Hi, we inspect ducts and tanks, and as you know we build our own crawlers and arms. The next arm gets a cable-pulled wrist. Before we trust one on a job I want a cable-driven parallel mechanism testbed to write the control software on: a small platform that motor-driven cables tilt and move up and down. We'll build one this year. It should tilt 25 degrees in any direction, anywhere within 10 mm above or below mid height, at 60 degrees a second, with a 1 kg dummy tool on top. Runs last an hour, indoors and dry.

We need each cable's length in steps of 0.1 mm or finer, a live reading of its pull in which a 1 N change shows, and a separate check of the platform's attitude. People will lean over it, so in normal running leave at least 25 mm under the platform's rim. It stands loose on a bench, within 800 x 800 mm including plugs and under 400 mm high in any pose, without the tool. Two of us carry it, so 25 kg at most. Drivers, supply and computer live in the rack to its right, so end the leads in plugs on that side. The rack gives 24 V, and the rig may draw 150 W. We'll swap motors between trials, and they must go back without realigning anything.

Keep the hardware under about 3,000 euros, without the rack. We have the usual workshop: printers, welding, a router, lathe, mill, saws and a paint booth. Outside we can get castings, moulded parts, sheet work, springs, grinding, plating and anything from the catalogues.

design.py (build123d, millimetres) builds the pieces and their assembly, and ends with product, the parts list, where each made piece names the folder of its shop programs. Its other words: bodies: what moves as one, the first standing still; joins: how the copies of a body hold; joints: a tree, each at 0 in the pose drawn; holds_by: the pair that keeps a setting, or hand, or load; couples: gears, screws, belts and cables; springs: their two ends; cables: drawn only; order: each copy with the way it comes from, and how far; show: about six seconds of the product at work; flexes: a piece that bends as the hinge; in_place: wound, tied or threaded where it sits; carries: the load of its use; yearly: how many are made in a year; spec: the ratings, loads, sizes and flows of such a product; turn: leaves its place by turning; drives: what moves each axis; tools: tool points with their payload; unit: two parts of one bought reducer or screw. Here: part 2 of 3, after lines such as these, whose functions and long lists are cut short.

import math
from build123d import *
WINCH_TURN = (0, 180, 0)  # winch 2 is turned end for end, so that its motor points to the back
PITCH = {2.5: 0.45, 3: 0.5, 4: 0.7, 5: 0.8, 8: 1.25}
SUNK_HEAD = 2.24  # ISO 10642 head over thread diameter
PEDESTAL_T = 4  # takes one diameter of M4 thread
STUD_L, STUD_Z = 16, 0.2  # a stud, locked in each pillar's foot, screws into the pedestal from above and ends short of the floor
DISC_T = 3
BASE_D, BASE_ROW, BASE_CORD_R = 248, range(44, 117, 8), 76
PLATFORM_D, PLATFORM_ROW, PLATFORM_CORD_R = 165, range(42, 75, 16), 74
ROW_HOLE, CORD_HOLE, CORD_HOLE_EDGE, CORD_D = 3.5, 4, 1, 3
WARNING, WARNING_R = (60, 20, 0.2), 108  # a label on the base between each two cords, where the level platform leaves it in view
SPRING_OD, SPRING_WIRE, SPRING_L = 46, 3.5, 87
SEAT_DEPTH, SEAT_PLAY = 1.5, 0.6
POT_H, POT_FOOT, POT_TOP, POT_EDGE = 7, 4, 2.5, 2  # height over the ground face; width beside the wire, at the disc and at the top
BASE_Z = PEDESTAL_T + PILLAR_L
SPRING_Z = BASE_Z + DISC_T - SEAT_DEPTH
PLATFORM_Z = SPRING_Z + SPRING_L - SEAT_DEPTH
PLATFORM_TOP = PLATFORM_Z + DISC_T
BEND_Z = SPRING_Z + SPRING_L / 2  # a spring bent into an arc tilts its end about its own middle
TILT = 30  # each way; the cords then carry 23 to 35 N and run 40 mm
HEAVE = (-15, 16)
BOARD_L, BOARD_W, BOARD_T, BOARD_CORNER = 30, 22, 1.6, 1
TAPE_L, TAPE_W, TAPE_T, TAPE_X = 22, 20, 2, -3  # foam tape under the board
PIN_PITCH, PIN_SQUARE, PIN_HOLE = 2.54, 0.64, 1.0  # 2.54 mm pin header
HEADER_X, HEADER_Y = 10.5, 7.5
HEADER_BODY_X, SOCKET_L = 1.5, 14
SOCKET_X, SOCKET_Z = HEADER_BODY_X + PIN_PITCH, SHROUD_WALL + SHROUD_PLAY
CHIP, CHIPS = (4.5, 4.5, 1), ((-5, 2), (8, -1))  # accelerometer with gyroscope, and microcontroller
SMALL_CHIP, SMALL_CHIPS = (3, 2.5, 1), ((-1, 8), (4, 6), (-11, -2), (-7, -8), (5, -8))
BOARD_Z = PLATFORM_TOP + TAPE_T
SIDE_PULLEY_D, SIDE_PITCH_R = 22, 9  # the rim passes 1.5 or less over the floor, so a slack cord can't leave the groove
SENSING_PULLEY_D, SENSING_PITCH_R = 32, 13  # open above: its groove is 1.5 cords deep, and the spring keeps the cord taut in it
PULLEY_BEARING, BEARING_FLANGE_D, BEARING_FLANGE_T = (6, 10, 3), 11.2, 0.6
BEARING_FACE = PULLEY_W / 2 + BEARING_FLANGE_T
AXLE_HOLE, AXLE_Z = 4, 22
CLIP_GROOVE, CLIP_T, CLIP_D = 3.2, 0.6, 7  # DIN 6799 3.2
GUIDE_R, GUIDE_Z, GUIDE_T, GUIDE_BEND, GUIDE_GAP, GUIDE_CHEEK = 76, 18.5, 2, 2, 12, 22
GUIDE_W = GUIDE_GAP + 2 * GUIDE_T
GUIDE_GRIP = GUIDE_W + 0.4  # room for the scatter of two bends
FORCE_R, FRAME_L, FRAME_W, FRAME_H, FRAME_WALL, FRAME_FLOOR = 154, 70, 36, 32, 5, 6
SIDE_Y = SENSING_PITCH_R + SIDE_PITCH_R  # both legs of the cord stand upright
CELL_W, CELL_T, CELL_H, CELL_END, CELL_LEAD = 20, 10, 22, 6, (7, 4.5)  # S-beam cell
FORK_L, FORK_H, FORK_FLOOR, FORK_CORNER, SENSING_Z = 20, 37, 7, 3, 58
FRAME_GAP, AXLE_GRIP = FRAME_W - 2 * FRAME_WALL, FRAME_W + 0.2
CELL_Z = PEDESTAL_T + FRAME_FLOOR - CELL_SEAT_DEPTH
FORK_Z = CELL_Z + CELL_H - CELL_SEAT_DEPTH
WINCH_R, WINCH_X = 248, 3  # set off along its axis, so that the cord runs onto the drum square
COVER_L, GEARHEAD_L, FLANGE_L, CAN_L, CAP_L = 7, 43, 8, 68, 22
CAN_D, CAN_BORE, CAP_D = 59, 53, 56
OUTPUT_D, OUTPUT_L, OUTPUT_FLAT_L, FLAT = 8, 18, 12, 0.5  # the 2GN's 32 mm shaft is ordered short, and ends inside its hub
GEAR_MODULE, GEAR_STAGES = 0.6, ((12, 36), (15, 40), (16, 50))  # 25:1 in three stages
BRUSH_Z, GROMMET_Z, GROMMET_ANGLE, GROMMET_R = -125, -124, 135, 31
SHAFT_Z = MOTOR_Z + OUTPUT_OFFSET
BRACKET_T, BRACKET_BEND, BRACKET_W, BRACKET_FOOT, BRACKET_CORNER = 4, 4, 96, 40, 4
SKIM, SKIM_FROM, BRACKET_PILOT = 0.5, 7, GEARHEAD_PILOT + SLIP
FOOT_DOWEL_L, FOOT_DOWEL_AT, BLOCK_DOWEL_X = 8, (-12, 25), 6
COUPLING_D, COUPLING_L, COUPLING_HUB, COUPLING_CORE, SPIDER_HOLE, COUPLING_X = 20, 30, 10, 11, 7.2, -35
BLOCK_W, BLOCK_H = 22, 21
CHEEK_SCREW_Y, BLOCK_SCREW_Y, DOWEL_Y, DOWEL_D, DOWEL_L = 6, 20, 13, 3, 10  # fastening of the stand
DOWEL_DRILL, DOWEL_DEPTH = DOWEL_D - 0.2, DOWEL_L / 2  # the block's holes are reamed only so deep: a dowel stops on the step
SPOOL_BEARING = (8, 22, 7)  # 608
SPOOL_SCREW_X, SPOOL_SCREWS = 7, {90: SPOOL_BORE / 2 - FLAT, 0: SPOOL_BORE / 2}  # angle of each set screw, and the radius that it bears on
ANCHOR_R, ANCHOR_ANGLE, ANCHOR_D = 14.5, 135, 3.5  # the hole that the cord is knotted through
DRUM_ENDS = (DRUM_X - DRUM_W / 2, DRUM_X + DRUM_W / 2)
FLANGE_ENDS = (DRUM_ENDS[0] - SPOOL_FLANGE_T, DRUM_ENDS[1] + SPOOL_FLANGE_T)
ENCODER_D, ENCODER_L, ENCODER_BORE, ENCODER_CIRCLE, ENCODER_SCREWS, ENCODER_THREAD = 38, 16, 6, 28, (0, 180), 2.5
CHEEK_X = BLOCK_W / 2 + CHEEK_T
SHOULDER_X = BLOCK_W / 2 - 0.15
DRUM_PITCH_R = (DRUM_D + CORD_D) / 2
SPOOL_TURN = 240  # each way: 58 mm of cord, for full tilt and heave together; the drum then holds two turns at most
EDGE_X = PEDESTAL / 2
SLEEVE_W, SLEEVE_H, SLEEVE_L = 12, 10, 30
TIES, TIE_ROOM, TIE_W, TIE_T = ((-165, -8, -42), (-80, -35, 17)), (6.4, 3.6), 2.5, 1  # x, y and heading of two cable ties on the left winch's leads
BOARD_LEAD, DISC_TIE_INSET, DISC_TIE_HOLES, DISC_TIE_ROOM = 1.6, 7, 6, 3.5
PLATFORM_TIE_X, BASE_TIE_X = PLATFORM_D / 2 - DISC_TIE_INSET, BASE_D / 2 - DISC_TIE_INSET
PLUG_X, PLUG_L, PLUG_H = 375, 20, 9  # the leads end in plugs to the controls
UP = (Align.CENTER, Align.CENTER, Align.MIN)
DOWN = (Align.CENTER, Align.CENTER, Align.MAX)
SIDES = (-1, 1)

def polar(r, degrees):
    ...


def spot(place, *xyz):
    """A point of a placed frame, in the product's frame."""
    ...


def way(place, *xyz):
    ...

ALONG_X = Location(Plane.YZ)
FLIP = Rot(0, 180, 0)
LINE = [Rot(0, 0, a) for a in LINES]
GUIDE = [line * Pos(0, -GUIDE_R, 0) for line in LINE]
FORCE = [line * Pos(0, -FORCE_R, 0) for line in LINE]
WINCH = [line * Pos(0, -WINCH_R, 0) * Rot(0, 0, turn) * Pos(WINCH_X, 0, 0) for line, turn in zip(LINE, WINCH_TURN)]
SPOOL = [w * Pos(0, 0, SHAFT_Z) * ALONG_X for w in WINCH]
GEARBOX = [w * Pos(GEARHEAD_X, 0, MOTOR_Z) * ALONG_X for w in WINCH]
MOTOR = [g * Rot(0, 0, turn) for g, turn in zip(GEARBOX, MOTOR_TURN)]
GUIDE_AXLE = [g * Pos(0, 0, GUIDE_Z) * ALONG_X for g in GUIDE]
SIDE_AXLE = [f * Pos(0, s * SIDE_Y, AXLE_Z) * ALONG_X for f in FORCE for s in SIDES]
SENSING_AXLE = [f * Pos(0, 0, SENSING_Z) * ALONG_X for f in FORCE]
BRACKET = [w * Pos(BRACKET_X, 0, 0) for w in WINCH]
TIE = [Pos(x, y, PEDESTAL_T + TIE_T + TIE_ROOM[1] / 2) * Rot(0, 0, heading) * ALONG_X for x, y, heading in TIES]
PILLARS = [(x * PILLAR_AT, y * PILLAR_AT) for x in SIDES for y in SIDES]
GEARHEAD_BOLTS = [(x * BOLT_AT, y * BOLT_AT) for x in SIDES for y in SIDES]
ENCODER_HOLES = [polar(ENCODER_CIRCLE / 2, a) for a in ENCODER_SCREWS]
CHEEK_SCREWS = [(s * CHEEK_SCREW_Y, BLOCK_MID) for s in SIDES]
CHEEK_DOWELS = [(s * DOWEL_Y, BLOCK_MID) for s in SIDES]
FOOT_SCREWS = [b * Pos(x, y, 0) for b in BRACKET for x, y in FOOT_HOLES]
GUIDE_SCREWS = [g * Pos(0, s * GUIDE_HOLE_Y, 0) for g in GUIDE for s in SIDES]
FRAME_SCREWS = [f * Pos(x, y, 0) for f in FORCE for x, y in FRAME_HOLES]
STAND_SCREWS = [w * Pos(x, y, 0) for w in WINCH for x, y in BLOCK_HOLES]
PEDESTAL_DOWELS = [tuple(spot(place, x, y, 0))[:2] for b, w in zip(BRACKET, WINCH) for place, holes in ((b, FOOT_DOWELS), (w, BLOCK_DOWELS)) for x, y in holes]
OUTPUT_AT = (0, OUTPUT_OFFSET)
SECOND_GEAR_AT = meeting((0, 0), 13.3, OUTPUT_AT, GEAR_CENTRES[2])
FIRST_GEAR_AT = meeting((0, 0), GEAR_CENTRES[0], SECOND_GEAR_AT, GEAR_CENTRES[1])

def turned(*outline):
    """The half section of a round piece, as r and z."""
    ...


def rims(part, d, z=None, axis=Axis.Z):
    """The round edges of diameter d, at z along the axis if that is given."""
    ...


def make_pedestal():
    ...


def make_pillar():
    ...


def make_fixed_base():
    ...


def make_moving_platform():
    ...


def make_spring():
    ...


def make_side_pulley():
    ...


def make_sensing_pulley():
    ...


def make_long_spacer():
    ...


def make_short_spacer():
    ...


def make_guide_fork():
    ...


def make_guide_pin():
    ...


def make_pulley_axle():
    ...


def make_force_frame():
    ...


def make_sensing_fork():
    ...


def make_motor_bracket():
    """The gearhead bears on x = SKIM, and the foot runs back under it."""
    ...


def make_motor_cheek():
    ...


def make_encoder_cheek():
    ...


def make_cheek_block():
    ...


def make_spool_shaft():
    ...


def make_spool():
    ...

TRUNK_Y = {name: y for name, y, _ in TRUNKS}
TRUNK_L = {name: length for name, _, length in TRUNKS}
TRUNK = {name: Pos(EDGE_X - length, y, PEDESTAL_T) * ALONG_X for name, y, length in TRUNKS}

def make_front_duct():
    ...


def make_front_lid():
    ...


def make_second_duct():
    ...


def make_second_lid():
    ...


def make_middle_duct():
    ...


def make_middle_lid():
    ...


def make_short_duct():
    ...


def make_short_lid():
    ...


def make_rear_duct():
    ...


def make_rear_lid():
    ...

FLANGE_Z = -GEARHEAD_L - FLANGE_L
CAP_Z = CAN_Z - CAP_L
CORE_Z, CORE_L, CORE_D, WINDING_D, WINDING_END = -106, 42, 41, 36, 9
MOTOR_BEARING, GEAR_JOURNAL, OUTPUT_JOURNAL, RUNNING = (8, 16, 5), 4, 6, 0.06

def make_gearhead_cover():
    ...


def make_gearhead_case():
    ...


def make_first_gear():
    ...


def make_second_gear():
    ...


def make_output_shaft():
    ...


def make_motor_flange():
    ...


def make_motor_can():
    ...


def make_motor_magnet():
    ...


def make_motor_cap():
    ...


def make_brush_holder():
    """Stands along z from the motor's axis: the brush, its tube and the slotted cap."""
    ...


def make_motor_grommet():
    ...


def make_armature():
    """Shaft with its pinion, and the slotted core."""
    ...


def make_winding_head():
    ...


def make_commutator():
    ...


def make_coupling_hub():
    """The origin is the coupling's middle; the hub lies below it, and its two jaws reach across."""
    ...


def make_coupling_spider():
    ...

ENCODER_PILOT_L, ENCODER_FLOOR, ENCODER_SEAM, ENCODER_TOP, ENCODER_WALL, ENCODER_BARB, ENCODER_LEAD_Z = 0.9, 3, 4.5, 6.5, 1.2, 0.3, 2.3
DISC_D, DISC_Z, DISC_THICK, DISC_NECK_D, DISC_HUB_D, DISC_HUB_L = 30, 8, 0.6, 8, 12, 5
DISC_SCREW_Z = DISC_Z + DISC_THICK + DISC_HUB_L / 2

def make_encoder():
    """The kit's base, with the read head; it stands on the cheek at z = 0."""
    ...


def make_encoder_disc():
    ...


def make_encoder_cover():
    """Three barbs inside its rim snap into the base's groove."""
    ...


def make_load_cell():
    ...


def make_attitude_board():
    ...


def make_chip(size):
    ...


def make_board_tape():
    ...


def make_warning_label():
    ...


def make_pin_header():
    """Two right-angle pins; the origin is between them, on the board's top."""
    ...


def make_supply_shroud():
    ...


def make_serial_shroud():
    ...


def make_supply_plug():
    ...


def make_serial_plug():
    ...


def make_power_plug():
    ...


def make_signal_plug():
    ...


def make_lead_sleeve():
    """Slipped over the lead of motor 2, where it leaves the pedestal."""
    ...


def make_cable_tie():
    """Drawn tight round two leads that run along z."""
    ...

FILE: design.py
def disc_tie(above, below):
    """Drawn tight round the two attitude leads, which run along x above or below a disc that lies on z = 0; its head is underneath."""
    height = below + DISC_T + above
    with BuildPart() as tie:
        with BuildSketch(Plane.YZ):
            with Locations((0, height / 2 - below)):
                RectangleRounded(DISC_TIE_ROOM + 2 * TIE_T, height + 2 * TIE_T, TIE_T)
                Rectangle(DISC_TIE_ROOM, height, mode=Mode.SUBTRACT)
        extrude(amount=TIE_W / 2, both=True)
        with Locations((0, 0, -below)):
            Box(TIE_W + 1.5, DISC_TIE_ROOM, 3, align=DOWN)
    return tie.part


def make_platform_tie():
    return disc_tie(BOARD_LEAD, 0)


def make_base_tie():
    return disc_tie(0, BOARD_LEAD)


def potting(wire_r, side):
    """The epoxy beside an end coil, from the seat's floor up."""
    outline = ((0, 0), (SEAT_PLAY, 0), (SEAT_PLAY, SEAT_DEPTH), (POT_FOOT, SEAT_DEPTH), (POT_TOP, POT_H), (0, POT_H))
    with BuildPart() as resin:
        revolve(turned(*((wire_r + side * r, z) for r, z in outline)), Axis.Z)
        fillet(rims(resin, 2 * (wire_r + side * POT_TOP), POT_H), POT_EDGE)
    return resin.part


def make_outer_potting():
    return potting(SPRING_OD / 2, 1)


def make_inner_potting():
    return potting(SPRING_OD / 2 - SPRING_WIRE, -1)


def make_knot(tail):
    """A double overhand knot and its tail."""
    seat = CORD_HOLE / 2 + CORD_HOLE_EDGE
    with BuildPart() as knot:
        with BuildSketch(Plane.XZ):
            Rectangle(seat, 4.4, align=(Align.MIN, Align.MIN))
            with Locations((seat, CORD_D / 2), (2.1, CORD_D / 2 + 2.4)):
                Circle(CORD_D / 2)
            Rectangle(CORD_D / 2, tail, align=(Align.MIN, Align.MIN))
        revolve(axis=Axis.Z)
    return knot.part


# ---------------------------------------------------------------- standard parts

def screw(d, length, head, top, key=0, key_depth=0):
    """head: its half section from the shank outward and up; key: the hexagon socket, across flats."""
    tip = 0.11 * d
    with BuildPart() as part:
        revolve(turned((0, -length), (d / 2 - tip, -length), (d / 2, tip - length), *head, (0, top)), Axis.Z)
        if key:
            with BuildSketch(Plane.XY.offset(top)):
                RegularPolygon(key / 2, 6, major_radius=False)
            extrude(amount=-key_depth, mode=Mode.SUBTRACT)
    return part.part


def make_sunk_screw(d, length):
    r = SUNK_HEAD * d / 2
    return screw(d, length, [(d / 2, d / 2 - r), (r, 0)], 0, d / 2 + 0.5, 0.44 * d)


def make_set_screw(d, length):
    return screw(d, length, [(d / 2, 0)], 0, d / 2, 0.45 * d)


def make_cap_screw(d, length):
    head, key = {2.5: (4.5, 2), 4: (7, 3)}[d]
    return screw(d, length, [(d / 2, 0), (head / 2, 0), (head / 2, 0.9 * d), (head / 2 - 0.1 * d, d)], d, key, 0.55 * d)


def make_guide_screw():
    with BuildPart() as part:
        add(screw(4, 6, [(2, 0), (3.8, 0), (3.8, 0.4), (1.7, 0.4)], 0.4))
        with BuildSketch(Plane.XZ):
            with BuildLine():
                RadiusArc((3.8, 0.4), (1.6, 2.2), -4.4)
                Polyline((1.6, 2.2), (0, 2.2), (0, 0.4), (3.8, 0.4))
            make_face()
        revolve(axis=Axis.Z)
        with BuildSketch(Plane.XY.offset(2.2)):
            RegularPolygon(2.5 / 2, 6, major_radius=False)
        extrude(amount=-1.3, mode=Mode.SUBTRACT)
    return part.part


def make_foot_screw():
    with BuildPart() as part:
        add(screw(4, 8, [(2, 0), (4, 0), (4, 3.1)], 3.1))
        fillet(rims(part, 8, 3.1), 1.7)
        with Locations((0, 0, 3.1), Pos(0, 0, 3.1) * Rot(0, 0, 90)):
            Box(4.2, 0.9, 1.8, align=DOWN, mode=Mode.SUBTRACT)
    return part.part


def hexagon(flats, height):
    """A nut's or bolt head's body, with its corners turned off."""
    corner, cut = flats / math.sqrt(3), flats * 0.05
    with BuildPart() as part:
        with BuildSketch():
            RegularPolygon(corner, 6)
        extrude(amount=height)
        revolve(turned((0, 0), (flats / 2 - 0.1, 0), (corner + 0.1, cut), (corner + 0.1, height - cut), (flats / 2 - 0.1, height), (0, height)), Axis.Z, mode=Mode.INTERSECT)
    return part.part


def make_base_bolt():
    with BuildPart() as bolt:
        add(hexagon(13, 5.3))
        add(screw(8, 16, [(4, 0)], 0))
    return bolt.part


def make_gearhead_nut():
    with BuildPart() as nut:
        add(hexagon(7, 3.2))
        Hole(4 / 2)
    return nut.part


def make_dowel(d, length):
    with BuildPart() as pin:
        Cylinder(d / 2, length, align=UP)
        chamfer(rims(pin, d), d / 10)
    return pin.part


def make_clip():
    with BuildPart() as clip:
        with BuildSketch():
            Circle(CLIP_D / 2)
            Circle(CLIP_GROOVE / 2, mode=Mode.SUBTRACT)
            Polygon((0, -1.35), (CLIP_D, -2.2), (CLIP_D, 2.2), (0, 1.35), align=None, mode=Mode.SUBTRACT)
        extrude(amount=CLIP_T)
    return clip.part


def make_ring(bore, outside, width):
    with BuildPart() as ring:
        Cylinder(outside / 2, width, align=UP)
        Hole(bore / 2)
    return ring.part


def bearing_rings(bore, outside, width):
    shoulder = bore + 0.32 * (outside - bore)
    return make_ring(bore, shoulder, width), make_ring(shoulder + 0.4, outside, width)


def make_flanged_ring():
    _, outside, width = PULLEY_BEARING
    with BuildPart() as ring:
        add(bearing_rings(*PULLEY_BEARING)[1])
        with BuildSketch(Plane.XY.offset(width)):
            Circle(BEARING_FLANGE_D / 2)
            Circle(outside / 2, mode=Mode.SUBTRACT)
        extrude(amount=-BEARING_FLANGE_T)
    return ring.part


# ---------------------------------------------------------------- cords and leads

def wrap(centre, radius, start, end):
    """Points and ways of a cord round a wheel, in the upright plane of its line; angles rise from outward to upward."""
    steps, sense = math.ceil(abs(end - start) / 45), math.copysign(1, end - start)
    for k in range(steps + 1):
        a = start + (end - start) * k / steps
        out, up = polar(radius, a)
        yield (centre[0] + out, centre[1] + up), polar(sense, a + 90)


def cord(i):
    """From the knot on the platform, through the base, round the guide and the three measuring pulleys, onto the spool."""
    inner, outer, drum = (FORCE_R - SIDE_Y, AXLE_Z), (FORCE_R + SIDE_Y, AXLE_Z), (WINCH_R, SHAFT_Z)
    rise = math.degrees(math.atan2(SHAFT_Z - AXLE_Z, WINCH_R - outer[0]) + math.asin((SIDE_PITCH_R + DRUM_PITCH_R) / math.dist(outer, drum)))
    lean = math.degrees(math.atan2(BASE_CORD_R - GUIDE_R + SIDE_PITCH_R, BASE_Z - GUIDE_Z))
    climb = math.degrees(math.atan2(AXLE_Z - GUIDE_Z, inner[0] - GUIDE_R))
    run = [((BASE_CORD_R, BASE_Z + DISC_T), (0, -1)), ((BASE_CORD_R, BASE_Z), polar(1, 270 - lean)),
           *wrap((GUIDE_R, GUIDE_Z), SIDE_PITCH_R, 180 - lean, 270 + climb), *wrap(inner, SIDE_PITCH_R, 270 + climb, 360),
           *wrap((FORCE_R, SENSING_Z), SENSING_PITCH_R, 180, 0), *wrap(outer, SIDE_PITCH_R, 180, 270 + rise)]
    sense = math.cos(math.radians(WINCH_TURN[i]))
    anchor = -270 - sense * (ANCHOR_ANGLE - 90)
    turns = list(wrap(drum, DRUM_PITCH_R, 90 + rise, anchor))[:-1]
    wound = CORD_D * (90 + rise - anchor) / 360
    across = [0] * len(run) + [sense * (WINCH_X + DRUM_ENDS[1] - CORD_D / 2 - wound * (1 - k / len(turns))) for k in range(len(turns))]
    through = [["platform", spot(LINE[i], 0, -PLATFORM_CORD_R, z), (0, 0, -1)] for z in (PLATFORM_TOP, PLATFORM_Z)]
    through += [["frame", spot(LINE[i], x, -r, z), way(LINE[i], 0, -out, up)] for x, ((r, z), (out, up)) in zip(across, run + turns)]
    through += [[f"spool {i + 1}", spot(SPOOL[i], *polar(ANCHOR_R, ANCHOR_ANGLE), z), way(SPOOL[i], 0, 0, 1)] for z in (DRUM_ENDS[1], FLANGE_ENDS[1])]
    return {"d": CORD_D, "finish": "white cotton", "through": through}


def lead(d, finish, points, on_platform=0):
    """A lead that runs smoothly through the points; the first on_platform of them move with the platform."""
    p = [Vector(q) for q in points]
    steps = [b - a for a, b in zip(p, p[1:])]
    ways = [steps[0], *(a / a.length ** 2 + b / b.length ** 2 for a, b in zip(steps, steps[1:])), steps[-1]]
    return {"d": d, "finish": finish, "through": [["platform" if k < on_platform else "frame", q, w.normalized()] for k, (q, w) in enumerate(zip(p, ways))]}


def in_trunk(name, aside, height, plug):
    """Along a strip of trunking, aside of its middle and at that height in it, and on to a plug."""
    y, z, start = TRUNK_Y[name] + aside, PEDESTAL_T + height, EDGE_X - TRUNK_L[name]
    along = [(x, y, z) for x in (start - 3, start + 3, start + 15, EDGE_X - 15, EDGE_X - 3, EDGE_X + 3)]
    return [*along, (PLUG_X - 6, plug, PLUG_H / 2), (PLUG_X, plug, PLUG_H / 2)]


def lying(d, *places):
    return [(x, y, PEDESTAL_T + d / 2 + 0.2) for x, y in places]


def tied(k, aside):
    """Through cable tie k, aside of its middle."""
    return [spot(TIE[k], aside, 0, z) for z in (-TIE_W, TIE_W)]


MOTOR_WIRE, ENCODER_LEAD, CELL_LEAD_D = 1.8, 3.4, 2.4
POWER_PLUG_Y = (TRUNK_Y["Front"], TRUNK_Y["Rear"], TRUNK_Y["Middle"] + 7)
ENCODER_PLUG_Y = (TRUNK_Y["Second"] - 7, TRUNK_Y["Short"] + 7, TRUNK_Y["Middle"] - 20)
CELL_PLUG_Y = (TRUNK_Y["Second"] + 7, TRUNK_Y["Short"] - 7, TRUNK_Y["Middle"] - 6)
BOARD_PLUG_Y = TRUNK_Y["Middle"] + 20
GROMMET = [m * Pos(0, 0, GROMMET_Z) * Rot(0, 0, GROMMET_ANGLE) * ALONG_X for m in MOTOR]
HEADER = [Pos(HEADER_X, s * HEADER_Y, BOARD_Z + BOARD_T) for s in SIDES]
SOCKET = [h * Pos(SOCKET_X, 0, SOCKET_Z) for h in HEADER]
# The attitude leads from the platform's rim to the base's, and on down inside the tower: each place, and the heading across the pair.
# The loop is 205 long, and the rims are 161 apart at most (178 after a trip); it hangs to the front of line 2.
SERVICE_LOOP = (((96, 7, 247), 110), ((110, 22, 217), 135), ((123, 33, 182), 150), ((128, 36, 153), 165), ((131, 27, 134), 180), ((133, 12, 133), 195), ((136, 3, 147), 225), ((135, 0, 162), 260))
TOWER_DROP = (((98, 0, 162), 270), ((72, 3, 135), 270), ((42, 9, 92), 300), ((18, 17, 46), 0), ((10, 18, 20), 25), ((19, 9, 11), 50), ((36, -4, 9), 75))


def motor_leads():
    for side, colour in zip(SIDES, ("black rubber", "red rubber")):
        s = side * (MOTOR_WIRE / 2 + 0.1)
        out = [[spot(g, 0, s, r) for r in (CAP_D / 2 - 2, GROMMET_R + 2)] for g in GROMMET]
        runs = ([(-182 + s, -281, 65), (-187 + s, -290, 48), (-192 + s, -298, 30), (-198 + s, -307, 16), (-196, -315 - s, 8), *in_trunk("Front", -s, 2, POWER_PLUG_Y[0] - s)],
                [(153 + s, 302, 77 + s), (162 + s, 307, 76 + s), (168 + s, 312, 64), (165 + s, 319 - s, 42), (153, 322 - s, 20), (143 + s, 314, 10), (150, 306 + s, 6.5), *in_trunk("Rear", s, 2, POWER_PLUG_Y[1] + s)],
                [(-94, 265 - s, 66), (-80 - s, 254, 45), (-64 - s, 226, 12), *lying(MOTOR_WIRE, (-42 - s, 160), (-24 - s, 80), (-8 - s, 28 - s), (10 - s, 6 - s), (32, -6 - s)),
                 *in_trunk("Middle", 1.9 - s, 1.8, POWER_PLUG_Y[2] - s)])
        for start, run in zip(out, runs):
            yield lead(MOTOR_WIRE, colour, start + run)


def encoder_leads():
    runs = (in_trunk("Second", -1.8, 2.6, ENCODER_PLUG_Y[0]),
            [(212, 94, 8), (207, 77, 6.5), (209, 73, 6.6), *in_trunk("Short", 1.8, 2.6, ENCODER_PLUG_Y[1])],
            [*lying(ENCODER_LEAD, (-243, 81), (-253, 60), (-249, 35), (-232, 17), (-206, 7), (-183, 1)), *tied(0, -1.3), *lying(ENCODER_LEAD, (-150, -24), (-135, -37), (-112, -43)),
             *tied(1, -1.3), *lying(ENCODER_LEAD, (-56, -27), (-32, -14), (-2, -12), (30, -13)), *in_trunk("Middle", -2, 2.6, ENCODER_PLUG_Y[2])])
    outlet = [(0, -ENCODER_D / 2 - y, ENCODER_LEAD_Z) for y in (0, 4)]
    starts = [[spot(s, x, y, CHEEK_X + z) for x, y, z in (*outlet, bend)] for s, bend in zip(SPOOL, ((-2, -39, 5), (-3, -34, 4), (2, -39, 13)))]
    for start, run in zip(starts, runs):
        yield lead(ENCODER_LEAD, "black rubber", start + run)


def cell_leads():
    x, z = CELL_LEAD
    out = [[spot(f, x, -y, h) for y, h in ((CELL_T / 2, CELL_Z + z), (CELL_T / 2 + 8, CELL_Z + z), (FRAME_L / 2 + 2, CELL_Z + z - 1))] for f in FORCE]
    runs = ([(16, -205, 7), *lying(CELL_LEAD_D, (24, -220), (24, -238)), *in_trunk("Second", 2, 2.1, CELL_PLUG_Y[0])],
            [(178, 102, 7), *lying(CELL_LEAD_D, (189, 90), (199, 72), (208, 65)), *in_trunk("Short", -2, 2.1, CELL_PLUG_Y[1])],
            [(-183, 88, 7), *lying(CELL_LEAD_D, (-188, 66), (-186, 36), (-177, 10)), *tied(0, 1.8), *lying(CELL_LEAD_D, (-150, -17), (-134, -27), (-106, -35)),
             *tied(1, 1.8), *lying(CELL_LEAD_D, (-58, -20), (-38, 4), (-24, 20)), (-10, 18, 7), (8, 0, 8), (32, -10, 9), *in_trunk("Middle", -0.6, 5.5, CELL_PLUG_Y[2])])
    for start, run in zip(out, runs):
        yield lead(CELL_LEAD_D, "black rubber", start + run)


def board_leads():
    """A pair from each plug: 5 V and ground in the black one, the serial line in the grey one."""
    over, under = PLATFORM_TOP + BOARD_LEAD / 2, BASE_Z - BOARD_LEAD / 2
    for socket, side, colour in zip(SOCKET, SIDES, ("light grey rubber", "dark grey rubber")):
        s = side * (BOARD_LEAD / 2 + 0.05)
        loop, drop = ([Vector(place) + Vector(polar(s, across)) for place, across in run] for run in (SERVICE_LOOP, TOWER_DROP))
        carried = [*(spot(socket, x, 0, PIN_PITCH / 2) for x in (SOCKET_L, SOCKET_L + 6)), (54, side * 5, over + 2), *((PLATFORM_TIE_X + k * DISC_TIE_INSET, s, over) for k in (-1, 0, 1))]
        run = [*carried, *loop, *((BASE_TIE_X + k * DISC_TIE_INSET, -s, under) for k in (1.5, 1, 0, -1)), *drop, *in_trunk("Middle", 2.2 + s * 0.4, 4.7 + s * 0.9, BOARD_PLUG_Y + s)]
        yield lead(BOARD_LEAD, colour, run, on_platform=len(carried))


if __name__ == "__main__":
    pillar, base_bolt, pillar_screw, knot, spool_knot = make_pillar(), make_base_bolt(), make_set_screw(5, STUD_L), make_knot(11), make_knot(6)
    sunk_10, sunk_16, encoder_screw = make_sunk_screw(4, 10), make_sunk_screw(4, 16), make_cap_screw(ENCODER_THREAD, 8)
    frame_screw, stand_screw, foot_dowel = make_cap_screw(4, 10), make_cap_screw(4, 25), make_dowel(DOWEL_D, FOOT_DOWEL_L)
    guide_fork, guide_pin, guide_screw, clip = make_guide_fork(), make_guide_pin(), make_guide_screw(), make_clip()
    side_pulley, sensing_pulley, long_spacer, short_spacer = make_side_pulley(), make_sensing_pulley(), make_long_spacer(), make_short_spacer()
    force_frame, load_cell, sensing_fork, axle = make_force_frame(), make_load_cell(), make_sensing_fork(), make_pulley_axle()
    block, motor_cheek, encoder_cheek, dowel = make_cheek_block(), make_motor_cheek(), make_encoder_cheek(), make_dowel(DOWEL_D, DOWEL_L)
    shaft, spool, spool_screw = make_spool_shaft(), make_spool(), make_set_screw(3, 4)
    encoder, encoder_disc, disc_screw, encoder_cover = make_encoder(), make_encoder_disc(), make_set_screw(3, 3), make_encoder_cover()
    hub, spider, hub_screw = make_coupling_hub(), make_coupling_spider(), make_set_screw(4, 6)
    bracket, foot_screw, gearhead_screw, gearhead_nut = make_motor_bracket(), make_foot_screw(), make_cap_screw(4, 60), make_gearhead_nut()
    cover, case, first_gear, second_gear, output = make_gearhead_cover(), make_gearhead_case(), make_first_gear(), make_second_gear(), make_output_shaft()
    flange, can, magnet, cap, brush, grommet = make_motor_flange(), make_motor_can(), make_motor_magnet(), make_motor_cap(), make_brush_holder(), make_motor_grommet()
    armature, winding, commutator, motor_bearing = make_armature(), make_winding_head(), make_commutator(), make_ring(*MOTOR_BEARING)
    pulley_inner, pulley_outer, (spool_inner, spool_outer) = bearing_rings(*PULLEY_BEARING)[0], make_flanged_ring(), bearing_rings(*SPOOL_BEARING)
    header, power_plug, signal_plug = make_pin_header(), make_power_plug(), make_signal_plug()
    outer_potting, inner_potting = make_outer_potting(), make_inner_potting()
    chip, small_chip, tie, warning_label = make_chip(CHIP), make_chip(SMALL_CHIP), make_cable_tie(), make_warning_label()

    axles = GUIDE_AXLE + SIDE_AXLE + SENSING_AXLE
    both = (Location(), FLIP)
    upright = Rot(-90, 0, 0)
    ring, ring_face = Pos(0, 0, BEARING_FACE - PULLEY_BEARING[2]), Pos(0, 0, BEARING_FACE)
    shoulder, inner_face, outer_face = Pos(0, 0, SHOULDER_X), Pos(0, 0, BLOCK_W / 2), Pos(0, 0, CHEEK_X)
    couplings = [s * Pos(0, 0, COUPLING_X) for s in SPOOL]
    spring_ends = (Pos(0, 0, SPRING_Z), Pos(0, 0, SPRING_Z + SPRING_L) * FLIP)

    assembly = Compound(children=[
        Location() * make_pedestal(),  # Pedestal-1
        *[Pos(x, y, 0) * foot_dowel for x, y in PEDESTAL_DOWELS],  # Foot dowel
        *[Pos(x, y, PEDESTAL_T) * pillar for x, y in PILLARS],  # Pillar
        *[Pos(x, y, STUD_Z) * FLIP * pillar_screw for x, y in PILLARS],  # Pillar screw
        Pos(0, 0, BASE_Z) * make_fixed_base(),  # Fixed base-1
        *[Pos(x, y, BASE_Z + DISC_T) * base_bolt for x, y in PILLARS],  # Base bolt
        *[line * Rot(0, 0, 60) * Pos(0, -WARNING_R, BASE_Z + DISC_T) * warning_label for line in LINE],  # Warning label
        Pos(0, 0, SPRING_Z) * make_spring(),  # Spring-1
        *[end * outer_potting for end in spring_ends],  # Outer potting
        *[end * inner_potting for end in spring_ends],  # Inner potting
        Pos(0, 0, PLATFORM_Z) * make_moving_platform(),  # Moving platform-1
        *[line * Pos(0, -PLATFORM_CORD_R, PLATFORM_TOP) * knot for line in LINE],  # Knot
        Pos(TAPE_X, 0, PLATFORM_TOP) * make_board_tape(),  # Board tape-1
        Pos(0, 0, BOARD_Z) * make_attitude_board(),  # Attitude board-1
        *[Pos(x, y, BOARD_Z + BOARD_T) * chip for x, y in CHIPS],  # Board chip
        *[Pos(x, y, BOARD_Z + BOARD_T) * small_chip for x, y in SMALL_CHIPS],  # Small chip
        *[h * header for h in HEADER],  # Pin header
        SOCKET[0] * make_serial_shroud(),  # Serial shroud-1
        SOCKET[1] * make_supply_shroud(),  # Supply shroud-1
        SOCKET[0] * make_serial_plug(),  # Serial plug-1
        SOCKET[1] * make_supply_plug(),  # Supply plug-1
        Pos(PLATFORM_TIE_X, 0, PLATFORM_Z) * make_platform_tie(),  # Platform tie-1
        Pos(BASE_TIE_X, 0, BASE_Z) * make_base_tie(),  # Base tie-1
        *[g * Pos(0, 0, PEDESTAL_T) * guide_fork for g in GUIDE],  # Guide fork
        *[p * Pos(0, 0, PEDESTAL_T + GUIDE_T) * guide_screw for p in GUIDE_SCREWS],  # Guide screw
        *[a * Pos(0, 0, -GUIDE_W / 2) * guide_pin for a in GUIDE_AXLE],  # Guide pin
        *[a * Pos(0, 0, GUIDE_GRIP - GUIDE_W / 2) * Rot(0, 0, -90) * clip for a in GUIDE_AXLE],  # Guide clip
        *[a * side_pulley for a in GUIDE_AXLE],  # Guide pulley
        *[a * side * ring_face * short_spacer for a in GUIDE_AXLE for side in both],  # Short spacer
        *[f * Pos(0, 0, PEDESTAL_T) * force_frame for f in FORCE],  # Force frame
        *[p * Pos(0, 0, PEDESTAL_T + FRAME_FLOOR) * frame_screw for p in FRAME_SCREWS],  # Frame screw
        *[f * Pos(0, 0, CELL_Z) * load_cell for f in FORCE],  # Load cell
        *[f * p * sunk_10 for f in FORCE for p in (Pos(0, 0, PEDESTAL_T) * FLIP, Pos(0, 0, FORK_Z + FORK_FLOOR))],  # Cell screw
        *[f * Pos(0, 0, FORK_Z) * sensing_fork for f in FORCE],  # Sensing fork
        *[a * side_pulley for a in SIDE_AXLE],  # Side pulley
        *[a * sensing_pulley for a in SENSING_AXLE],  # Sensing pulley
        *[a * FLIP * Pos(0, 0, -FRAME_W / 2) * axle for a in SIDE_AXLE + SENSING_AXLE],  # Pulley axle
        *[a * FLIP * Pos(0, 0, AXLE_GRIP - FRAME_W / 2) * Rot(0, 0, -90) * clip for a in SIDE_AXLE + SENSING_AXLE],  # Axle clip
        *[a * side * ring_face * long_spacer for a in SIDE_AXLE + SENSING_AXLE for side in both],  # Long spacer
        *[a * side * ring * pulley_inner for a in axles for side in both],  # Pulley bearing inner
        *[a * side * ring * pulley_outer for a in axles for side in both],  # Pulley bearing outer
        *[w * Pos(0, 0, PEDESTAL_T) * block for w in WINCH],  # Cheek block
        *[p * Pos(0, 0, PEDESTAL_T + BLOCK_H) * stand_screw for p in STAND_SCREWS],  # Stand screw
        *[s * side * inner_face * Pos(x, y, -DOWEL_DEPTH) * dowel for s in SPOOL for side in both for x, y in CHEEK_DOWELS],  # Cheek dowel
        *[s * FLIP * inner_face * motor_cheek for s in SPOOL],  # Motor cheek
        *[s * inner_face * encoder_cheek for s in SPOOL],  # Encoder cheek
        *[s * side * Pos(x, y, CHEEK_X) * sunk_16 for s in SPOOL for side in both for x, y in CHEEK_SCREWS],  # Cheek screw
        *[s * side * shoulder * spool_inner for s in SPOOL for side in both],  # Spool bearing inner
        *[s * side * shoulder * spool_outer for s in SPOOL for side in both],  # Spool bearing outer
        *[s * shaft for s in SPOOL],  # Spool shaft
        *[s * spool for s in SPOOL],  # Spool
        *[s * Rot(0, 0, a) * Pos(r + 4, 0, SPOOL_SCREW_X) * ALONG_X * spool_screw for s in SPOOL for a, r in SPOOL_SCREWS.items()],  # Spool screw
        *[s * Pos(*polar(ANCHOR_R, ANCHOR_ANGLE), FLANGE_ENDS[1]) * spool_knot for s in SPOOL],  # Spool knot
        *[s * outer_face * encoder for s in SPOOL],  # Encoder
        *[s * outer_face * encoder_disc for s in SPOOL],  # Encoder disc
        *[s * outer_face * Pos(x, y, ENCODER_FLOOR) * encoder_screw for s in SPOOL for x, y in ENCODER_HOLES],  # Encoder screw
        *[s * outer_face * Pos(0, ENCODER_BORE / 2 - FLAT + 3, DISC_SCREW_Z) * upright * disc_screw for s in SPOOL],  # Disc screw
        *[s * outer_face * encoder_cover for s in SPOOL],  # Encoder cover
        *[c * side * hub for c in couplings for side in both],  # Coupling hub
        *[c * spider for c in couplings],  # Coupling spider
        *[c * side * Pos(0, OUTPUT_D / 2 - FLAT + 6, (COUPLING_HUB - COUPLING_L) / 2) * upright * hub_screw for c in couplings for side in both],  # Coupling screw
        *[b * Pos(0, 0, PEDESTAL_T) * bracket for b in BRACKET],  # Motor bracket
        *[p * Pos(0, 0, PEDESTAL_T + BRACKET_T) * foot_screw for p in FOOT_SCREWS],  # Foot screw
        *[g * Pos(x, y, FLANGE_Z) * FLIP * gearhead_screw for g in GEARBOX for x, y in GEARHEAD_BOLTS],  # Gearhead screw
        *[g * Pos(x, y, BRACKET_T - SKIM) * gearhead_nut for g in GEARBOX for x, y in GEARHEAD_BOLTS],  # Gearhead nut
        *[g * cover for g in GEARBOX],  # Gearhead cover
        *[g * case for g in GEARBOX],  # Gearhead case
        *[g * Pos(*FIRST_GEAR_AT) * first_gear for g in GEARBOX],  # First gear
        *[g * Pos(*SECOND_GEAR_AT) * second_gear for g in GEARBOX],  # Second gear

        *[g * Pos(*OUTPUT_AT) * output for g in GEARBOX],  # Output shaft
        *[g * Pos(*p) * motor_bearing for g in GEARBOX for p in ((*OUTPUT_AT, -COVER_L), (0, 0, FLANGE_Z), (0, 0, CAP_Z + 3))],  # Gearmotor bearing
        *[g * flange for g in GEARBOX],  # Motor flange
        *[m * can for m in MOTOR],  # Motor can
        *[m * Rot(0, 0, a) * magnet for m in MOTOR for a in (0, 180)],  # Motor magnet
        *[m * cap for m in MOTOR],  # Motor cap
        *[m * Pos(0, 0, BRUSH_Z) * Rot(0, 0, a) * ALONG_X * brush for m in MOTOR for a in (0, 180)],  # Brush holder
        *[g * grommet for g in GROMMET],  # Motor grommet
        *[m * armature for m in MOTOR],  # Armature
        *[m * p * winding for m in MOTOR for p in (Pos(0, 0, CORE_Z) * FLIP, Pos(0, 0, CORE_Z + CORE_L))],  # Winding head
        *[m * Pos(0, 0, BRUSH_Z) * commutator for m in MOTOR],  # Commutator
        TRUNK["Front"] * make_front_duct(),  # Front duct-1
        TRUNK["Front"] * make_front_lid(),  # Front lid-1
        TRUNK["Second"] * make_second_duct(),  # Second duct-1
        TRUNK["Second"] * make_second_lid(),  # Second lid-1
        TRUNK["Middle"] * make_middle_duct(),  # Middle duct-1
        TRUNK["Middle"] * make_middle_lid(),  # Middle lid-1
        TRUNK["Short"] * make_short_duct(),  # Short duct-1
        TRUNK["Short"] * make_short_lid(),  # Short lid-1
        TRUNK["Rear"] * make_rear_duct(),  # Rear duct-1
        TRUNK["Rear"] * make_rear_lid(),  # Rear lid-1
        Pos(EDGE_X + 1, TRUNK_Y["Rear"], SLEEVE_H / 2) * ALONG_X * make_lead_sleeve(),  # Lead sleeve-1
        *[t * tie for t in TIE],  # Cable tie
        *[Pos(PLUG_X, y, 0) * power_plug for y in POWER_PLUG_Y],  # Power plug
        *[Pos(PLUG_X, y, 0) * signal_plug for y in (*ENCODER_PLUG_Y, *CELL_PLUG_Y, BOARD_PLUG_Y)],  # Signal plug
    ])


# ---------------------------------------------------------------- the product

def made(name, material, finish, **more):
    return {name: {"folder": name.lower().replace(" ", "_"), "material": material, "finish": finish, **more}}


def tapped(d, start, end):
    return {"male": False, "d": d, "pitch": PITCH[d], "from": start, "to": end}


def copies(name, each, i):
    """The copies of a piece that belong to line i (from 1), where each line has that many."""
    return [f"{name}-{each * (i - 1) + k + 1}" for k in range(each)]


def put(names, direction=None, travel=40):
    step = {"put": [names] if isinstance(names, str) else names}
    return step if direction is None else {**step, "from": direction, "travel": travel}


ALUMINIUM, STAINLESS = "aluminium 6061-T6", "stainless steel 304"
GEARMOTOR = "brushed DC gear motor 24 V 30 W 2 A, 3000 rpm, with 25:1 gearbox 60 mm square, shaft 8 x 18 with flat"
ENCODER = "modular incremental encoder kit 38 x 16, 1000 lines, 5 V, for a 6 mm shaft"
ATTITUDE = "calibrated attitude sensor module 30 x 22, 5 V, serial output, with accelerometer, gyroscope, magnetometer and barometer"
BOARD_HEADER = "shrouded latching pin header 1 x 2, 2.54 mm, right angle, coded A (supply) or B (serial)"
EPOXY = "clear flexible two-part epoxy, poured"
FLANGED_BEARING = "flanged ball bearing MF106ZZ, 6 x 10 x 3"
COUPLING = "jaw coupling 20 x 30, bores 8 and 8, 5 N m"
# Its parts: copies in one gearmotor, material, finish, grams
GEARMOTOR_PARTS = {"Gearhead cover": (1, "aluminium", "dark grey paint", 65), "Gearhead case": (1, "aluminium", "dark grey paint", 105),
                   "First gear": (1, "steel", "steel", 30), "Second gear": (1, "steel", "steel", 36), "Output shaft": (1, "steel", "steel", 62),
                   "Gearmotor bearing": (3, "steel", "steel", 4), "Motor flange": (1, "aluminium", "grey paint", 75), "Motor can": (1, "steel", "dark grey paint", 320),
                   "Motor magnet": (2, "ferrite", "dark grey", 80), "Motor cap": (1, "aluminium", "chrome", 80), "Brush holder": (2, "bakelite", "black plastic", 4),
                   "Motor grommet": (1, "rubber", "black rubber", 1), "Armature": (1, "steel", "steel", 400), "Winding head": (2, "copper", "copper", 35),
                   "Commutator": (1, "copper", "copper", 14)}
THREE = (1, 2, 3)
TOP, BELOW = (0, 0, 1), (0, 0, -1)
PITCH_AXIS, ROLL_AXIS = (1, 0, 0), (0, 1, 0)
MODULE = ["Attitude board-1", *copies("Board chip", len(CHIPS), 1), *copies("Small chip", len(SMALL_CHIPS), 1)]
FOOT_POTTING, HEAD_POTTING = ([f"Outer potting-{k}", f"Inner potting-{k}"] for k in (1, 2))
HEADERS = ["Pin header-1", "Serial shroud-1", "Pin header-2", "Supply shroud-1"]
# Each pulley: body, wheel, axle, its two spacers, frame. Their bearings are numbered in this order.
PULLEYS = [*((f"guide pulley {i}", f"Guide pulley-{i}", f"Guide pin-{i}", copies("Short spacer", 2, i), GUIDE_AXLE[i - 1]) for i in THREE),
           *((f"side pulley {k}", f"Side pulley-{k}", f"Pulley axle-{k}", copies("Long spacer", 2, k), SIDE_AXLE[k - 1]) for k in range(1, 7)),
           *((f"sensing pulley {i}", f"Sensing pulley-{i}", f"Pulley axle-{i + 6}", copies("Long spacer", 2, i + 6), SENSING_AXLE[i - 1]) for i in THREE)]


def hinge(name, place, *at):
    return {"name": name, "type": "hinge", "on": "frame", "moves": name, "at": spot(place, *at, 0), "axis": way(place, 0, 0, 1)}


def free_cord(i, pitch=0, roll=0, heave=0):
    """The length of cord i between the base and the platform."""
    platform = Pos(0, 0, BEND_Z) * Rot(pitch, 0, 0) * Pos(0, 0, heave) * Rot(0, roll, 0) * Pos(0, 0, -BEND_Z)
    return (spot(platform * LINE[i - 1], 0, -PLATFORM_CORD_R, PLATFORM_Z) - spot(LINE[i - 1], 0, -BASE_CORD_R, BASE_Z + DISC_T)).length


def pose(pitch=0, roll=0, heave=0):
    """The controller's sum: how far each spool turns for this pose of the platform, and each pulley with it."""
    move = {"pitch": round(pitch, 1), "roll.turn": round(roll, 1), "roll.slide": heave}
    for i in THREE:
        wound = free_cord(i) - free_cord(i, pitch, roll, heave)
        wheels = {f"spool {i}": DRUM_PITCH_R * math.cos(math.radians(WINCH_TURN[i - 1])), f"sensing pulley {i}": SENSING_PITCH_R,
                  **{body: -SIDE_PITCH_R for body in (f"guide pulley {i}", f"side pulley {2 * i - 1}", f"side pulley {2 * i}")}}
        move.update({body: round(math.degrees(wound / radius), 1) for body, radius in wheels.items()})
    return move


def pulley_group(k):
    body, wheel, _, spacers, place = PULLEYS[k - 1]
    x = way(place, 0, 0, 1)
    sides = zip(copies("Pulley bearing inner", 2, k), copies("Pulley bearing outer", 2, k), spacers, (x, -x))
    return {"group": body, "steps": [put(wheel), *(step for inner, outer, tube, side in sides for step in (put([inner, outer], side), put(tube, side)))]}


def line_order(i):
    """Guide, force unit and winch of one line, each built aside and then screwed to the pedestal."""
    across, x = way(LINE[i - 1], 1, 0, 0), way(WINCH[i - 1], 1, 0, 0)
    force_pulleys = (2 * i + 2, 2 * i + 3, i + 9)
    inner, outer, cell_screws, cheek_screws = copies("Spool bearing inner", 2, i), copies("Spool bearing outer", 2, i), copies("Cell screw", 2, i), copies("Cheek screw", 4, i)
    hubs, hub_screws, dowels = copies("Coupling hub", 2, i), copies("Coupling screw", 2, i), copies("Cheek dowel", 4, i)
    return [
        *(pulley_group(k) for k in (i, *force_pulleys)),
        {"group": f"guide {i}", "steps": [put(f"Guide fork-{i}"), put(f"@guide pulley {i}", TOP), put(f"Guide pin-{i}", -across), put(f"Guide clip-{i}", TOP)]},
        put(f"@guide {i}", TOP), put(copies("Guide screw", 2, i), TOP),
        {"group": f"force unit {i}", "steps": [
            put(f"Force frame-{i}"), put(f"Load cell-{i}", TOP), put(cell_screws[0], BELOW), put(f"Sensing fork-{i}", TOP), put(cell_screws[1], TOP),
            *(step for k in force_pulleys for step in (put(f"@{PULLEYS[k - 1][0]}", TOP, 60), put(PULLEYS[k - 1][2], across, 45), put(f"Axle clip-{k - 3}", TOP)))]},
        put(f"@force unit {i}", TOP), put(copies("Frame screw", 2, i), TOP, 70),
        {"group": f"spool {i}", "steps": [
            put(f"Spool shaft-{i}"), put(f"Spool-{i}", x, 50), put([inner[0], outer[0]], x), put([inner[1], outer[1]], -x),
            *(put(grub, way(SPOOL[i - 1], *polar(1, a), 0)) for grub, a in zip(copies("Spool screw", 2, i), SPOOL_SCREWS))]},
        {"group": f"stand {i}", "steps": [
            put(f"Cheek block-{i}"), put(dowels[:2], x), put(dowels[2:], -x), put(f"Motor cheek-{i}", -x), put(cheek_screws[2:], -x), put(f"@spool {i}", x, 50),
            put(f"Encoder cheek-{i}", x), put(cheek_screws[:2], x), put(f"Encoder-{i}", x), put(copies("Encoder screw", len(ENCODER_SCREWS), i), x), put(f"Encoder disc-{i}", x),
            put(f"Disc screw-{i}", TOP), put(f"Encoder cover-{i}", x), put([hubs[1], f"Coupling spider-{i}"], -x), put(hub_screws[1], TOP)]},
        put(f"@stand {i}", TOP), put(copies("Stand screw", 2, i), TOP, 80), put(f"Motor bracket-{i}", TOP, 80), put(copies("Foot screw", 6, i), TOP, 70),
        # The gearmotor carries its hub through the bracket's bore into the spider, and comes out the same way with bracket and stand left in line.
        {"group": f"drive {i}", "steps": [put([c for name, part in GEARMOTOR_PARTS.items() for c in copies(name, part[0], i)]), put(hubs[0], x), put(hub_screws[0], TOP)]},
        {"put": [f"@drive {i}"], "path": [-35 * x, (0, 0, 80)]}, put(copies("Gearhead screw", 4, i), -x, 160),
        *({"put": [nut], "path": [10 * x, way(GEARBOX[i - 1], 2 * y, 0, 0)]} for nut, (y, _) in zip(copies("Gearhead nut", 4, i), GEARHEAD_BOLTS)),
    ]


# One gearmotor gives 1.9 N m at 120 rpm: 135 N and 176 mm/s in its cord. Its driver allows no more than that rated current
# The cord takes 6 to 47 N of this; the rest speeds up the armature, which counts as 300 kg at the cord.
MOTOR_TORQUE, MOTOR_SPEED = 1.9, 720

product = {
    "name": "Cable-driven parallel mechanism testbed",
    "yearly": 1,
    "pieces": {
        **made("Pedestal", STAINLESS, "stainless steel"),
        **made("Pillar", ALUMINIUM, "aluminium"),
        **made("Fixed base", ALUMINIUM, "aluminium"),
        **made("Moving platform", ALUMINIUM, "aluminium"),
        **made("Spring", "spring steel", "blackened steel"),
        **made("Guide fork", STAINLESS, "stainless steel"),
        **made("Guide pin", "stainless steel 303", "stainless steel"),
        **made("Guide pulley", "PA6", "white plastic", folder="side_pulley"),
        **made("Side pulley", "PA6", "black plastic"),
        **made("Sensing pulley", "PA6", "white plastic"),
        **made("Short spacer", "stainless steel 303", "stainless steel"),
        **made("Long spacer", "stainless steel 303", "stainless steel"),
        **made("Pulley axle", "alloy steel 42CrMo4", "blackened steel"),
        **made("Force frame", ALUMINIUM, "black"),
        **made("Sensing fork", ALUMINIUM, "black"),
        **made("Cheek block", ALUMINIUM, "aluminium"),
        **made("Motor cheek", ALUMINIUM, "aluminium"),
        **made("Encoder cheek", ALUMINIUM, "aluminium"),
        **made("Spool shaft", "stainless steel 303", "stainless steel"),
        **made("Spool", ALUMINIUM, "aluminium"),
        **made("Motor bracket", "mild steel S235", "black paint"),
        **{k: v for name in TRUNK for part in ("duct", "lid") for k, v in made(f"{name} {part}", "PVC", "white plastic").items()},
        **{name: {"bought": GEARMOTOR, "material": material, "finish": finish, "grams": grams} for name, (_, material, finish, grams) in GEARMOTOR_PARTS.items()},
        "Coupling hub": {"bought": COUPLING, "material": "aluminium", "finish": "aluminium", "grams": 9,
                         "threads": [tapped(4, (0, COUPLING_D / 2, (COUPLING_HUB - COUPLING_L) / 2), (0, OUTPUT_D / 2 - FLAT, (COUPLING_HUB - COUPLING_L) / 2))]},
        "Coupling spider": {"bought": COUPLING, "material": "TPU", "finish": "red plastic", "grams": 2},
        "Encoder": {"bought": f"{ENCODER}: base with read head", "material": "PC", "finish": "black plastic", "grams": 12},
        "Encoder disc": {"bought": f"{ENCODER}: disc on a set-screw hub", "material": "aluminium", "finish": "aluminium", "grams": 3,
                         "threads": [tapped(3, (0, DISC_HUB_D / 2, DISC_SCREW_Z), (0, ENCODER_BORE / 2 - FLAT, DISC_SCREW_Z))]},
        "Encoder cover": {"bought": f"{ENCODER}: cover", "material": "PC", "finish": "black plastic", "grams": 3},
        "Load cell": {"bought": "S-beam load cell 500 N, 2 mV/V, 20 x 10 x 22, M4", "material": "aluminium", "finish": "aluminium", "grams": 12,
                      "threads": [tapped(4, (0, 0, 0), (0, 0, CELL_END)), tapped(4, (0, 0, CELL_H), (0, 0, CELL_H - CELL_END))]},
        **{name: {"bought": "knot of the 3 mm cotton cord", "material": "cotton", "finish": "white cotton", "grams": 0.3} for name in ("Knot", "Spool knot")},
        "Attitude board": {"bought": ATTITUDE, "material": "FR4", "finish": "red", "grams": 2},
        **{name: {"bought": ATTITUDE, "material": "bakelite", "finish": "black plastic", "grams": 0.05} for name in ("Board chip", "Small chip")},
        "Board tape": {"bought": "double-sided foam tape 22 x 20 x 2", "material": "foam", "finish": "white foam", "grams": 0.3},
        "Pin header": {"bought": BOARD_HEADER, "material": "brass", "finish": "black plastic", "grams": 0.2},
        "Supply shroud": {"bought": BOARD_HEADER, "material": "PA6", "finish": "black plastic", "grams": 0.1},
        "Serial shroud": {"bought": BOARD_HEADER, "material": "PA6", "finish": "grey plastic", "grams": 0.1},
        "Supply plug": {"bought": "keyed latching socket plug 1 x 2, 2.54 mm, code A, black", "material": "PA6", "finish": "black plastic", "grams": 0.4},
        "Serial plug": {"bought": "keyed latching socket plug 1 x 2, 2.54 mm, code B, grey", "material": "PA6", "finish": "grey plastic", "grams": 0.4},
        "Outer potting": {"bought": EPOXY, "material": "epoxy resin", "finish": "clear", "grams": 3.2},
        "Inner potting": {"bought": EPOXY, "material": "epoxy resin", "finish": "clear", "grams": 2.3},
        "Lead sleeve": {"bought": "PVC sleeving, 30 long", "material": "PVC", "finish": "#3a3270 plastic", "grams": 2},
        "Warning label": {"bought": "self-adhesive warning label 60 x 20, crushing of hands", "material": "PVC", "finish": "#f5c400 plastic", "grams": 0.3},
        **{name: {"bought": "cable tie 2.5 wide", "material": "PA6", "finish": "white plastic", "grams": 0.1} for name in ("Cable tie", "Platform tie", "Base tie")},
        "Power plug": {"bought": "keyed latching plug, 3 mm pitch, 2 poles, 5 A", "material": "PA6", "finish": "black plastic", "grams": 3},
        "Signal plug": {"bought": "keyed latching plug, 3 mm pitch, 6 poles, 3 A", "material": "PA6", "finish": "black plastic", "grams": 4},
        "Pulley bearing inner": {"bought": FLANGED_BEARING, "material": "bearing steel 100Cr6", "finish": "steel", "grams": 0.3},
        "Pulley bearing outer": {"bought": FLANGED_BEARING, "material": "bearing steel 100Cr6", "finish": "steel", "grams": 0.8},
        "Spool bearing inner": {"bought": "BEARING 608"},
        "Spool bearing outer": {"bought": "BEARING 608"},
        "Cheek dowel": {"bought": f"ISO2338 {DOWEL_D}x{DOWEL_L}"},
        "Foot dowel": {"bought": f"ISO2338 {DOWEL_D}x{FOOT_DOWEL_L}"},
        "Guide clip": {"bought": "DIN6799 3.2"},
        "Axle clip": {"bought": "DIN6799 3.2"},
        # Every thread on the pillars' studs, guides, force units and winches is set with medium threadlocker
        "Base bolt": {"bought": "ISO4017 M8x16"},
        "Pillar screw": {"bought": f"ISO4026 M5x{STUD_L}"},
        "Frame screw": {"bought": "ISO4762 M4x10"},
        "Cell screw": {"bought": "ISO10642 M4x10"},
        "Stand screw": {"bought": "ISO4762 M4x25"},
        "Cheek screw": {"bought": "ISO10642 M4x16"},
        "Encoder screw": {"bought": "ISO4762 M2.5x8"},
        "Disc screw": {"bought": "ISO4026 M3x3"},
        "Guide screw": {"bought": "ISO7380 M4x6"},
        "Foot screw": {"bought": "ISO7045 M4x8"},
        "Spool screw": {"bought": "ISO4026 M3x4"},
        "Coupling screw": {"bought": "ISO4026 M4x6"},
        "Gearhead screw": {"bought": "ISO4762 M4x60", "finish": "blackened steel"},
        "Gearhead nut": {"bought": "ISO4032 M4", "finish": "blackened steel"},
    },
    "bodies": {
        "frame": ["Pedestal-1"],
        "spine": ["Spring-1"],  # its foot stays on the base and its head moves with the platform
        "platform": ["Moving platform-1", *HEAD_POTTING, *copies("Knot", 3, 1), "Board tape-1", *MODULE, *HEADERS, "Supply plug-1", "Serial plug-1", "Platform tie-1"],
        **{f"spool {i}": [f"Spool shaft-{i}", f"Spool-{i}", f"Spool knot-{i}", f"Output shaft-{i}", f"Coupling spider-{i}", f"Encoder disc-{i}", f"Disc screw-{i}",
                          *(c for name in ("Spool screw", "Coupling hub", "Coupling screw", "Spool bearing inner") for c in copies(name, 2, i))] for i in THREE},
        **{f"second gear {i}": [f"Second gear-{i}"] for i in THREE},
        **{f"first gear {i}": [f"First gear-{i}"] for i in THREE},
        **{f"rotor {i}": [f"Armature-{i}", f"Commutator-{i}", *copies("Winding head", 2, i)] for i in THREE},
        **{body: [wheel, *copies("Pulley bearing outer", 2, k)] for k, (body, wheel, *_) in enumerate(PULLEYS, 1)},
    },
    "joins": [
        ["Spring-1", "Fixed base-1", "glue"], ["Spring-1", "Moving platform-1", "glue"],  # epoxy
        *([resin, disc, "glue"] for pour, disc in ((FOOT_POTTING, "Fixed base-1"), (HEAD_POTTING, "Moving platform-1")) for resin in pour),
        ["Board tape-1", "Moving platform-1", "glue"], ["Attitude board-1", "Board tape-1", "glue"],
        *([h, "Attitude board-1", "solder"] for h in copies("Pin header", 2, 1)),
        ["Serial plug-1", "Pin header-1", "press"], ["Supply plug-1", "Pin header-2", "press"],  # sprung contacts
        ["Serial plug-1", "Serial shroud-1", "snap"], ["Supply plug-1", "Supply shroud-1", "snap"],  # a fingernail lifts the tongue
        ["Platform tie-1", "Moving platform-1", "tie"], ["Base tie-1", "Fixed base-1", "tie"],
        *([f"Warning label-{i}", "Fixed base-1", "glue"] for i in THREE),  # self-adhesive back
        *([ring, p[1], "press"] for k, p in enumerate(PULLEYS, 1) for ring in copies("Pulley bearing outer", 2, k)),
        *([f"Guide clip-{i}", f"Guide pin-{i}", "snap"] for i in THREE),
        *([f"Axle clip-{k}", f"Pulley axle-{k}", "snap"] for k in range(1, 10)),
        *([d, f"Cheek block-{i}", "press"] for i in THREE for d in copies("Cheek dowel", 4, i)),
        *([d, "Pedestal-1", "press"] for d in copies("Foot dowel", len(PEDESTAL_DOWELS), 1)),
        *([ring, f"Spool shaft-{i}", "press"] for i in THREE for ring in copies("Spool bearing inner", 2, i)),
        *([f"Encoder cover-{i}", f"Encoder-{i}", "snap"] for i in THREE),
        *([f"{name} duct-1", "Pedestal-1", "glue"] for name in TRUNK),  # self-adhesive back
        *([f"{name} lid-1", f"{name} duct-1", "snap"] for name in TRUNK),
    ],
    "joints": [
        # The spring has no pivots or guides: it bends both ways and shortens along its whole length
        # The platform has three freedoms: pitch, roll (roll.turn) and heave (roll.slide). The cords' pull sets all three.
        {"name": "pitch", "type": "hinge", "on": "frame", "moves": "spine", "at": (0, 0, BEND_Z), "axis": PITCH_AXIS, "range": (-TILT, TILT), "flexes": "Spring-1"},
        {"name": "roll", "type": "turn-slide", "on": "spine", "moves": "platform", "at": (0, 0, BEND_Z), "axis": TOP, "about": ROLL_AXIS,
         "range": {"turn": (-TILT, TILT), "slide": HEAVE}, "flexes": "Spring-1", "holds_by": "load"},
        *({**hinge(f"spool {i}", SPOOL[i - 1], 0, 0), "range": (-SPOOL_TURN, SPOOL_TURN)} for i in THREE),
        *(hinge(f"{name} {i}", GEARBOX[i - 1], *at) for i in THREE for name, at in (("second gear", SECOND_GEAR_AT), ("first gear", FIRST_GEAR_AT), ("rotor", (0, 0)))),
        *(hinge(p[0], p[4], 0, 0) for p in PULLEYS),
    ],
    "couples": [
        *({"follows": f"{fast} {i}", "drive": f"{slow} {i}", "ratio": -wheel / pinion, "between": [f"{a}-{i}", f"{b}-{i}"], "unit": True} for i in THREE
          for (pinion, wheel), fast, slow, a, b in zip(reversed(GEAR_STAGES), ("second gear", "first gear", "rotor"), ("spool", "second gear", "first gear"),
                                                       ("Second gear", "First gear", "Armature"), ("Output shaft", "Second gear", "First gear"))),
    ],
    # A parallel drive: the controller turns the three spools, and their cords place the platform. Each cord's length depends on pitch, roll and heave
    # together (free_cord), so no spool has a fixed ratio to one of them. Pitch +30 is 42 mm in on cord 1 and 17 out on cords 2 and 3; -30 is 36 out and 22 in.
    # Cords only pull, and share the spring's 84 N: they give the platform 3.1 N m in every direction before one goes slack, and 30 degrees take 0.8.
    "drives": [{"joint": f"spool {i}", "by": [f"Motor can-{i}", f"Armature-{i}"], "rated": MOTOR_TORQUE, "peak": MOTOR_TORQUE, "speed": MOTOR_SPEED, "brake": False}
               for i in THREE],
    "springs": [{"copy": "Spring-1", "from": ["frame", (0, 0, SPRING_Z)], "to": ["platform", (0, 0, SPRING_Z + SPRING_L)]}],
    "tools": [{"on": "Moving platform-1", "at": (0, 0, PLATFORM_TOP), "payload_kg": 1}],
    # Supplies, fuses, stop button, drivers, amplifiers and USB cards stand off the pedestal; every lead ends in a plug beyond its right edge
    # 24 V, 15 A switching supply: through the stop contactor and a 5 A fuse each to three torque-mode drivers.
    #   Motors 1, 2, 3 (2 A, rated and limit): a red and a black 0.75 mm2 wire each, through the front, rear and middle trunking to Power plug-1, -2, -3.
    #   The current sensors (5 V, 1 A supply) sit in these pairs, at the drivers.
    # Stop circuit, 24 V, 0.3 A: a self-holding safety relay with a monitored reset button feeds the contactor's coil. In series in its input lie the latching stop button,
    #   the three amplifiers' window contacts, which open over 70 N and under 2 N in a cord, the stop controller's output and the motion card's watchdog output.
    #   Once it has dropped out it stays out: a contact that closes again, an unlatched stop button or returning mains power starts nothing.
    #   It pulls in only when the reset button is pressed and let go, with its input closed and the contactor's mirror contact showing it open.
    #   A fourth contact of the contactor reports to the motion card, which zeroes its commands and disables the drivers until the operator starts a new run.
    #   To reeve, zero and pretension the cords, or to back out of a trip, a hold-to-run button bridges the 2 N contacts and the watchdog's output, and sets aside the travel limits; the stop controller then trips over 10 mm/s.
    #   Dropping out, the contactor cuts the supply, and its changeover contacts take each motor from its driver and put 1 ohm, 10 W across it (5.5 A for 0.1 s).
    # Travel limits: a winch runs on for 0.17 s of its speed (50 ms of stop controller, relay and contactor, then the brake), 30 mm from full speed.
    #   So the stop controller, a small one in the rack that runs apart from the computer, works out, each millisecond and from the three encoders,
    #   the pose that the cords' lengths and speeds give 0.2 s ahead. Its output opens if that pose has
    #   the rim under 30 above the base, over 35 degrees of tilt or a heave outside -18 to +19. The watchdog opens if the attitude board is silent or 5 degrees off, or the computer stops.
    #   From any pose, direction and speed the platform then rests with its rim 25 or more above the base, which spares a finger, and with the spring still pressing.
    #   There are no holding brakes: without power the spring slowly draws cord back until the gearing's friction holds it.
    # 24 V, ahead of the stop button: three bridge amplifiers, which feed load cells 1, 2, 3 with 5 V, 15 mA and go to the acquisition card;
    #   four screened cores each, through the second, short and middle trunking to Signal plug-4, -5, -6.
    # 5 V, 50 mA each from the motion card: encoders 1, 2, 3 (5 V, ground, A, B, index), by the same ways to Signal plug-1, -2, -3.
    #   The stop controller reads them too, and trips if their 5 V fails. They count only from switching on, so until it has been zeroed by hand,
    #   not by the computer, it lets the motors run on the hold-to-run button alone.
    # 5 V, 30 mA from the computer's USB serial adapter: the attitude board, a supply pair and a serial pair, through the middle trunking to Signal plug-7.
    "cables": [*(cord(i) for i in range(3)), *motor_leads(), *encoder_leads(), *cell_leads(), *board_leads()],
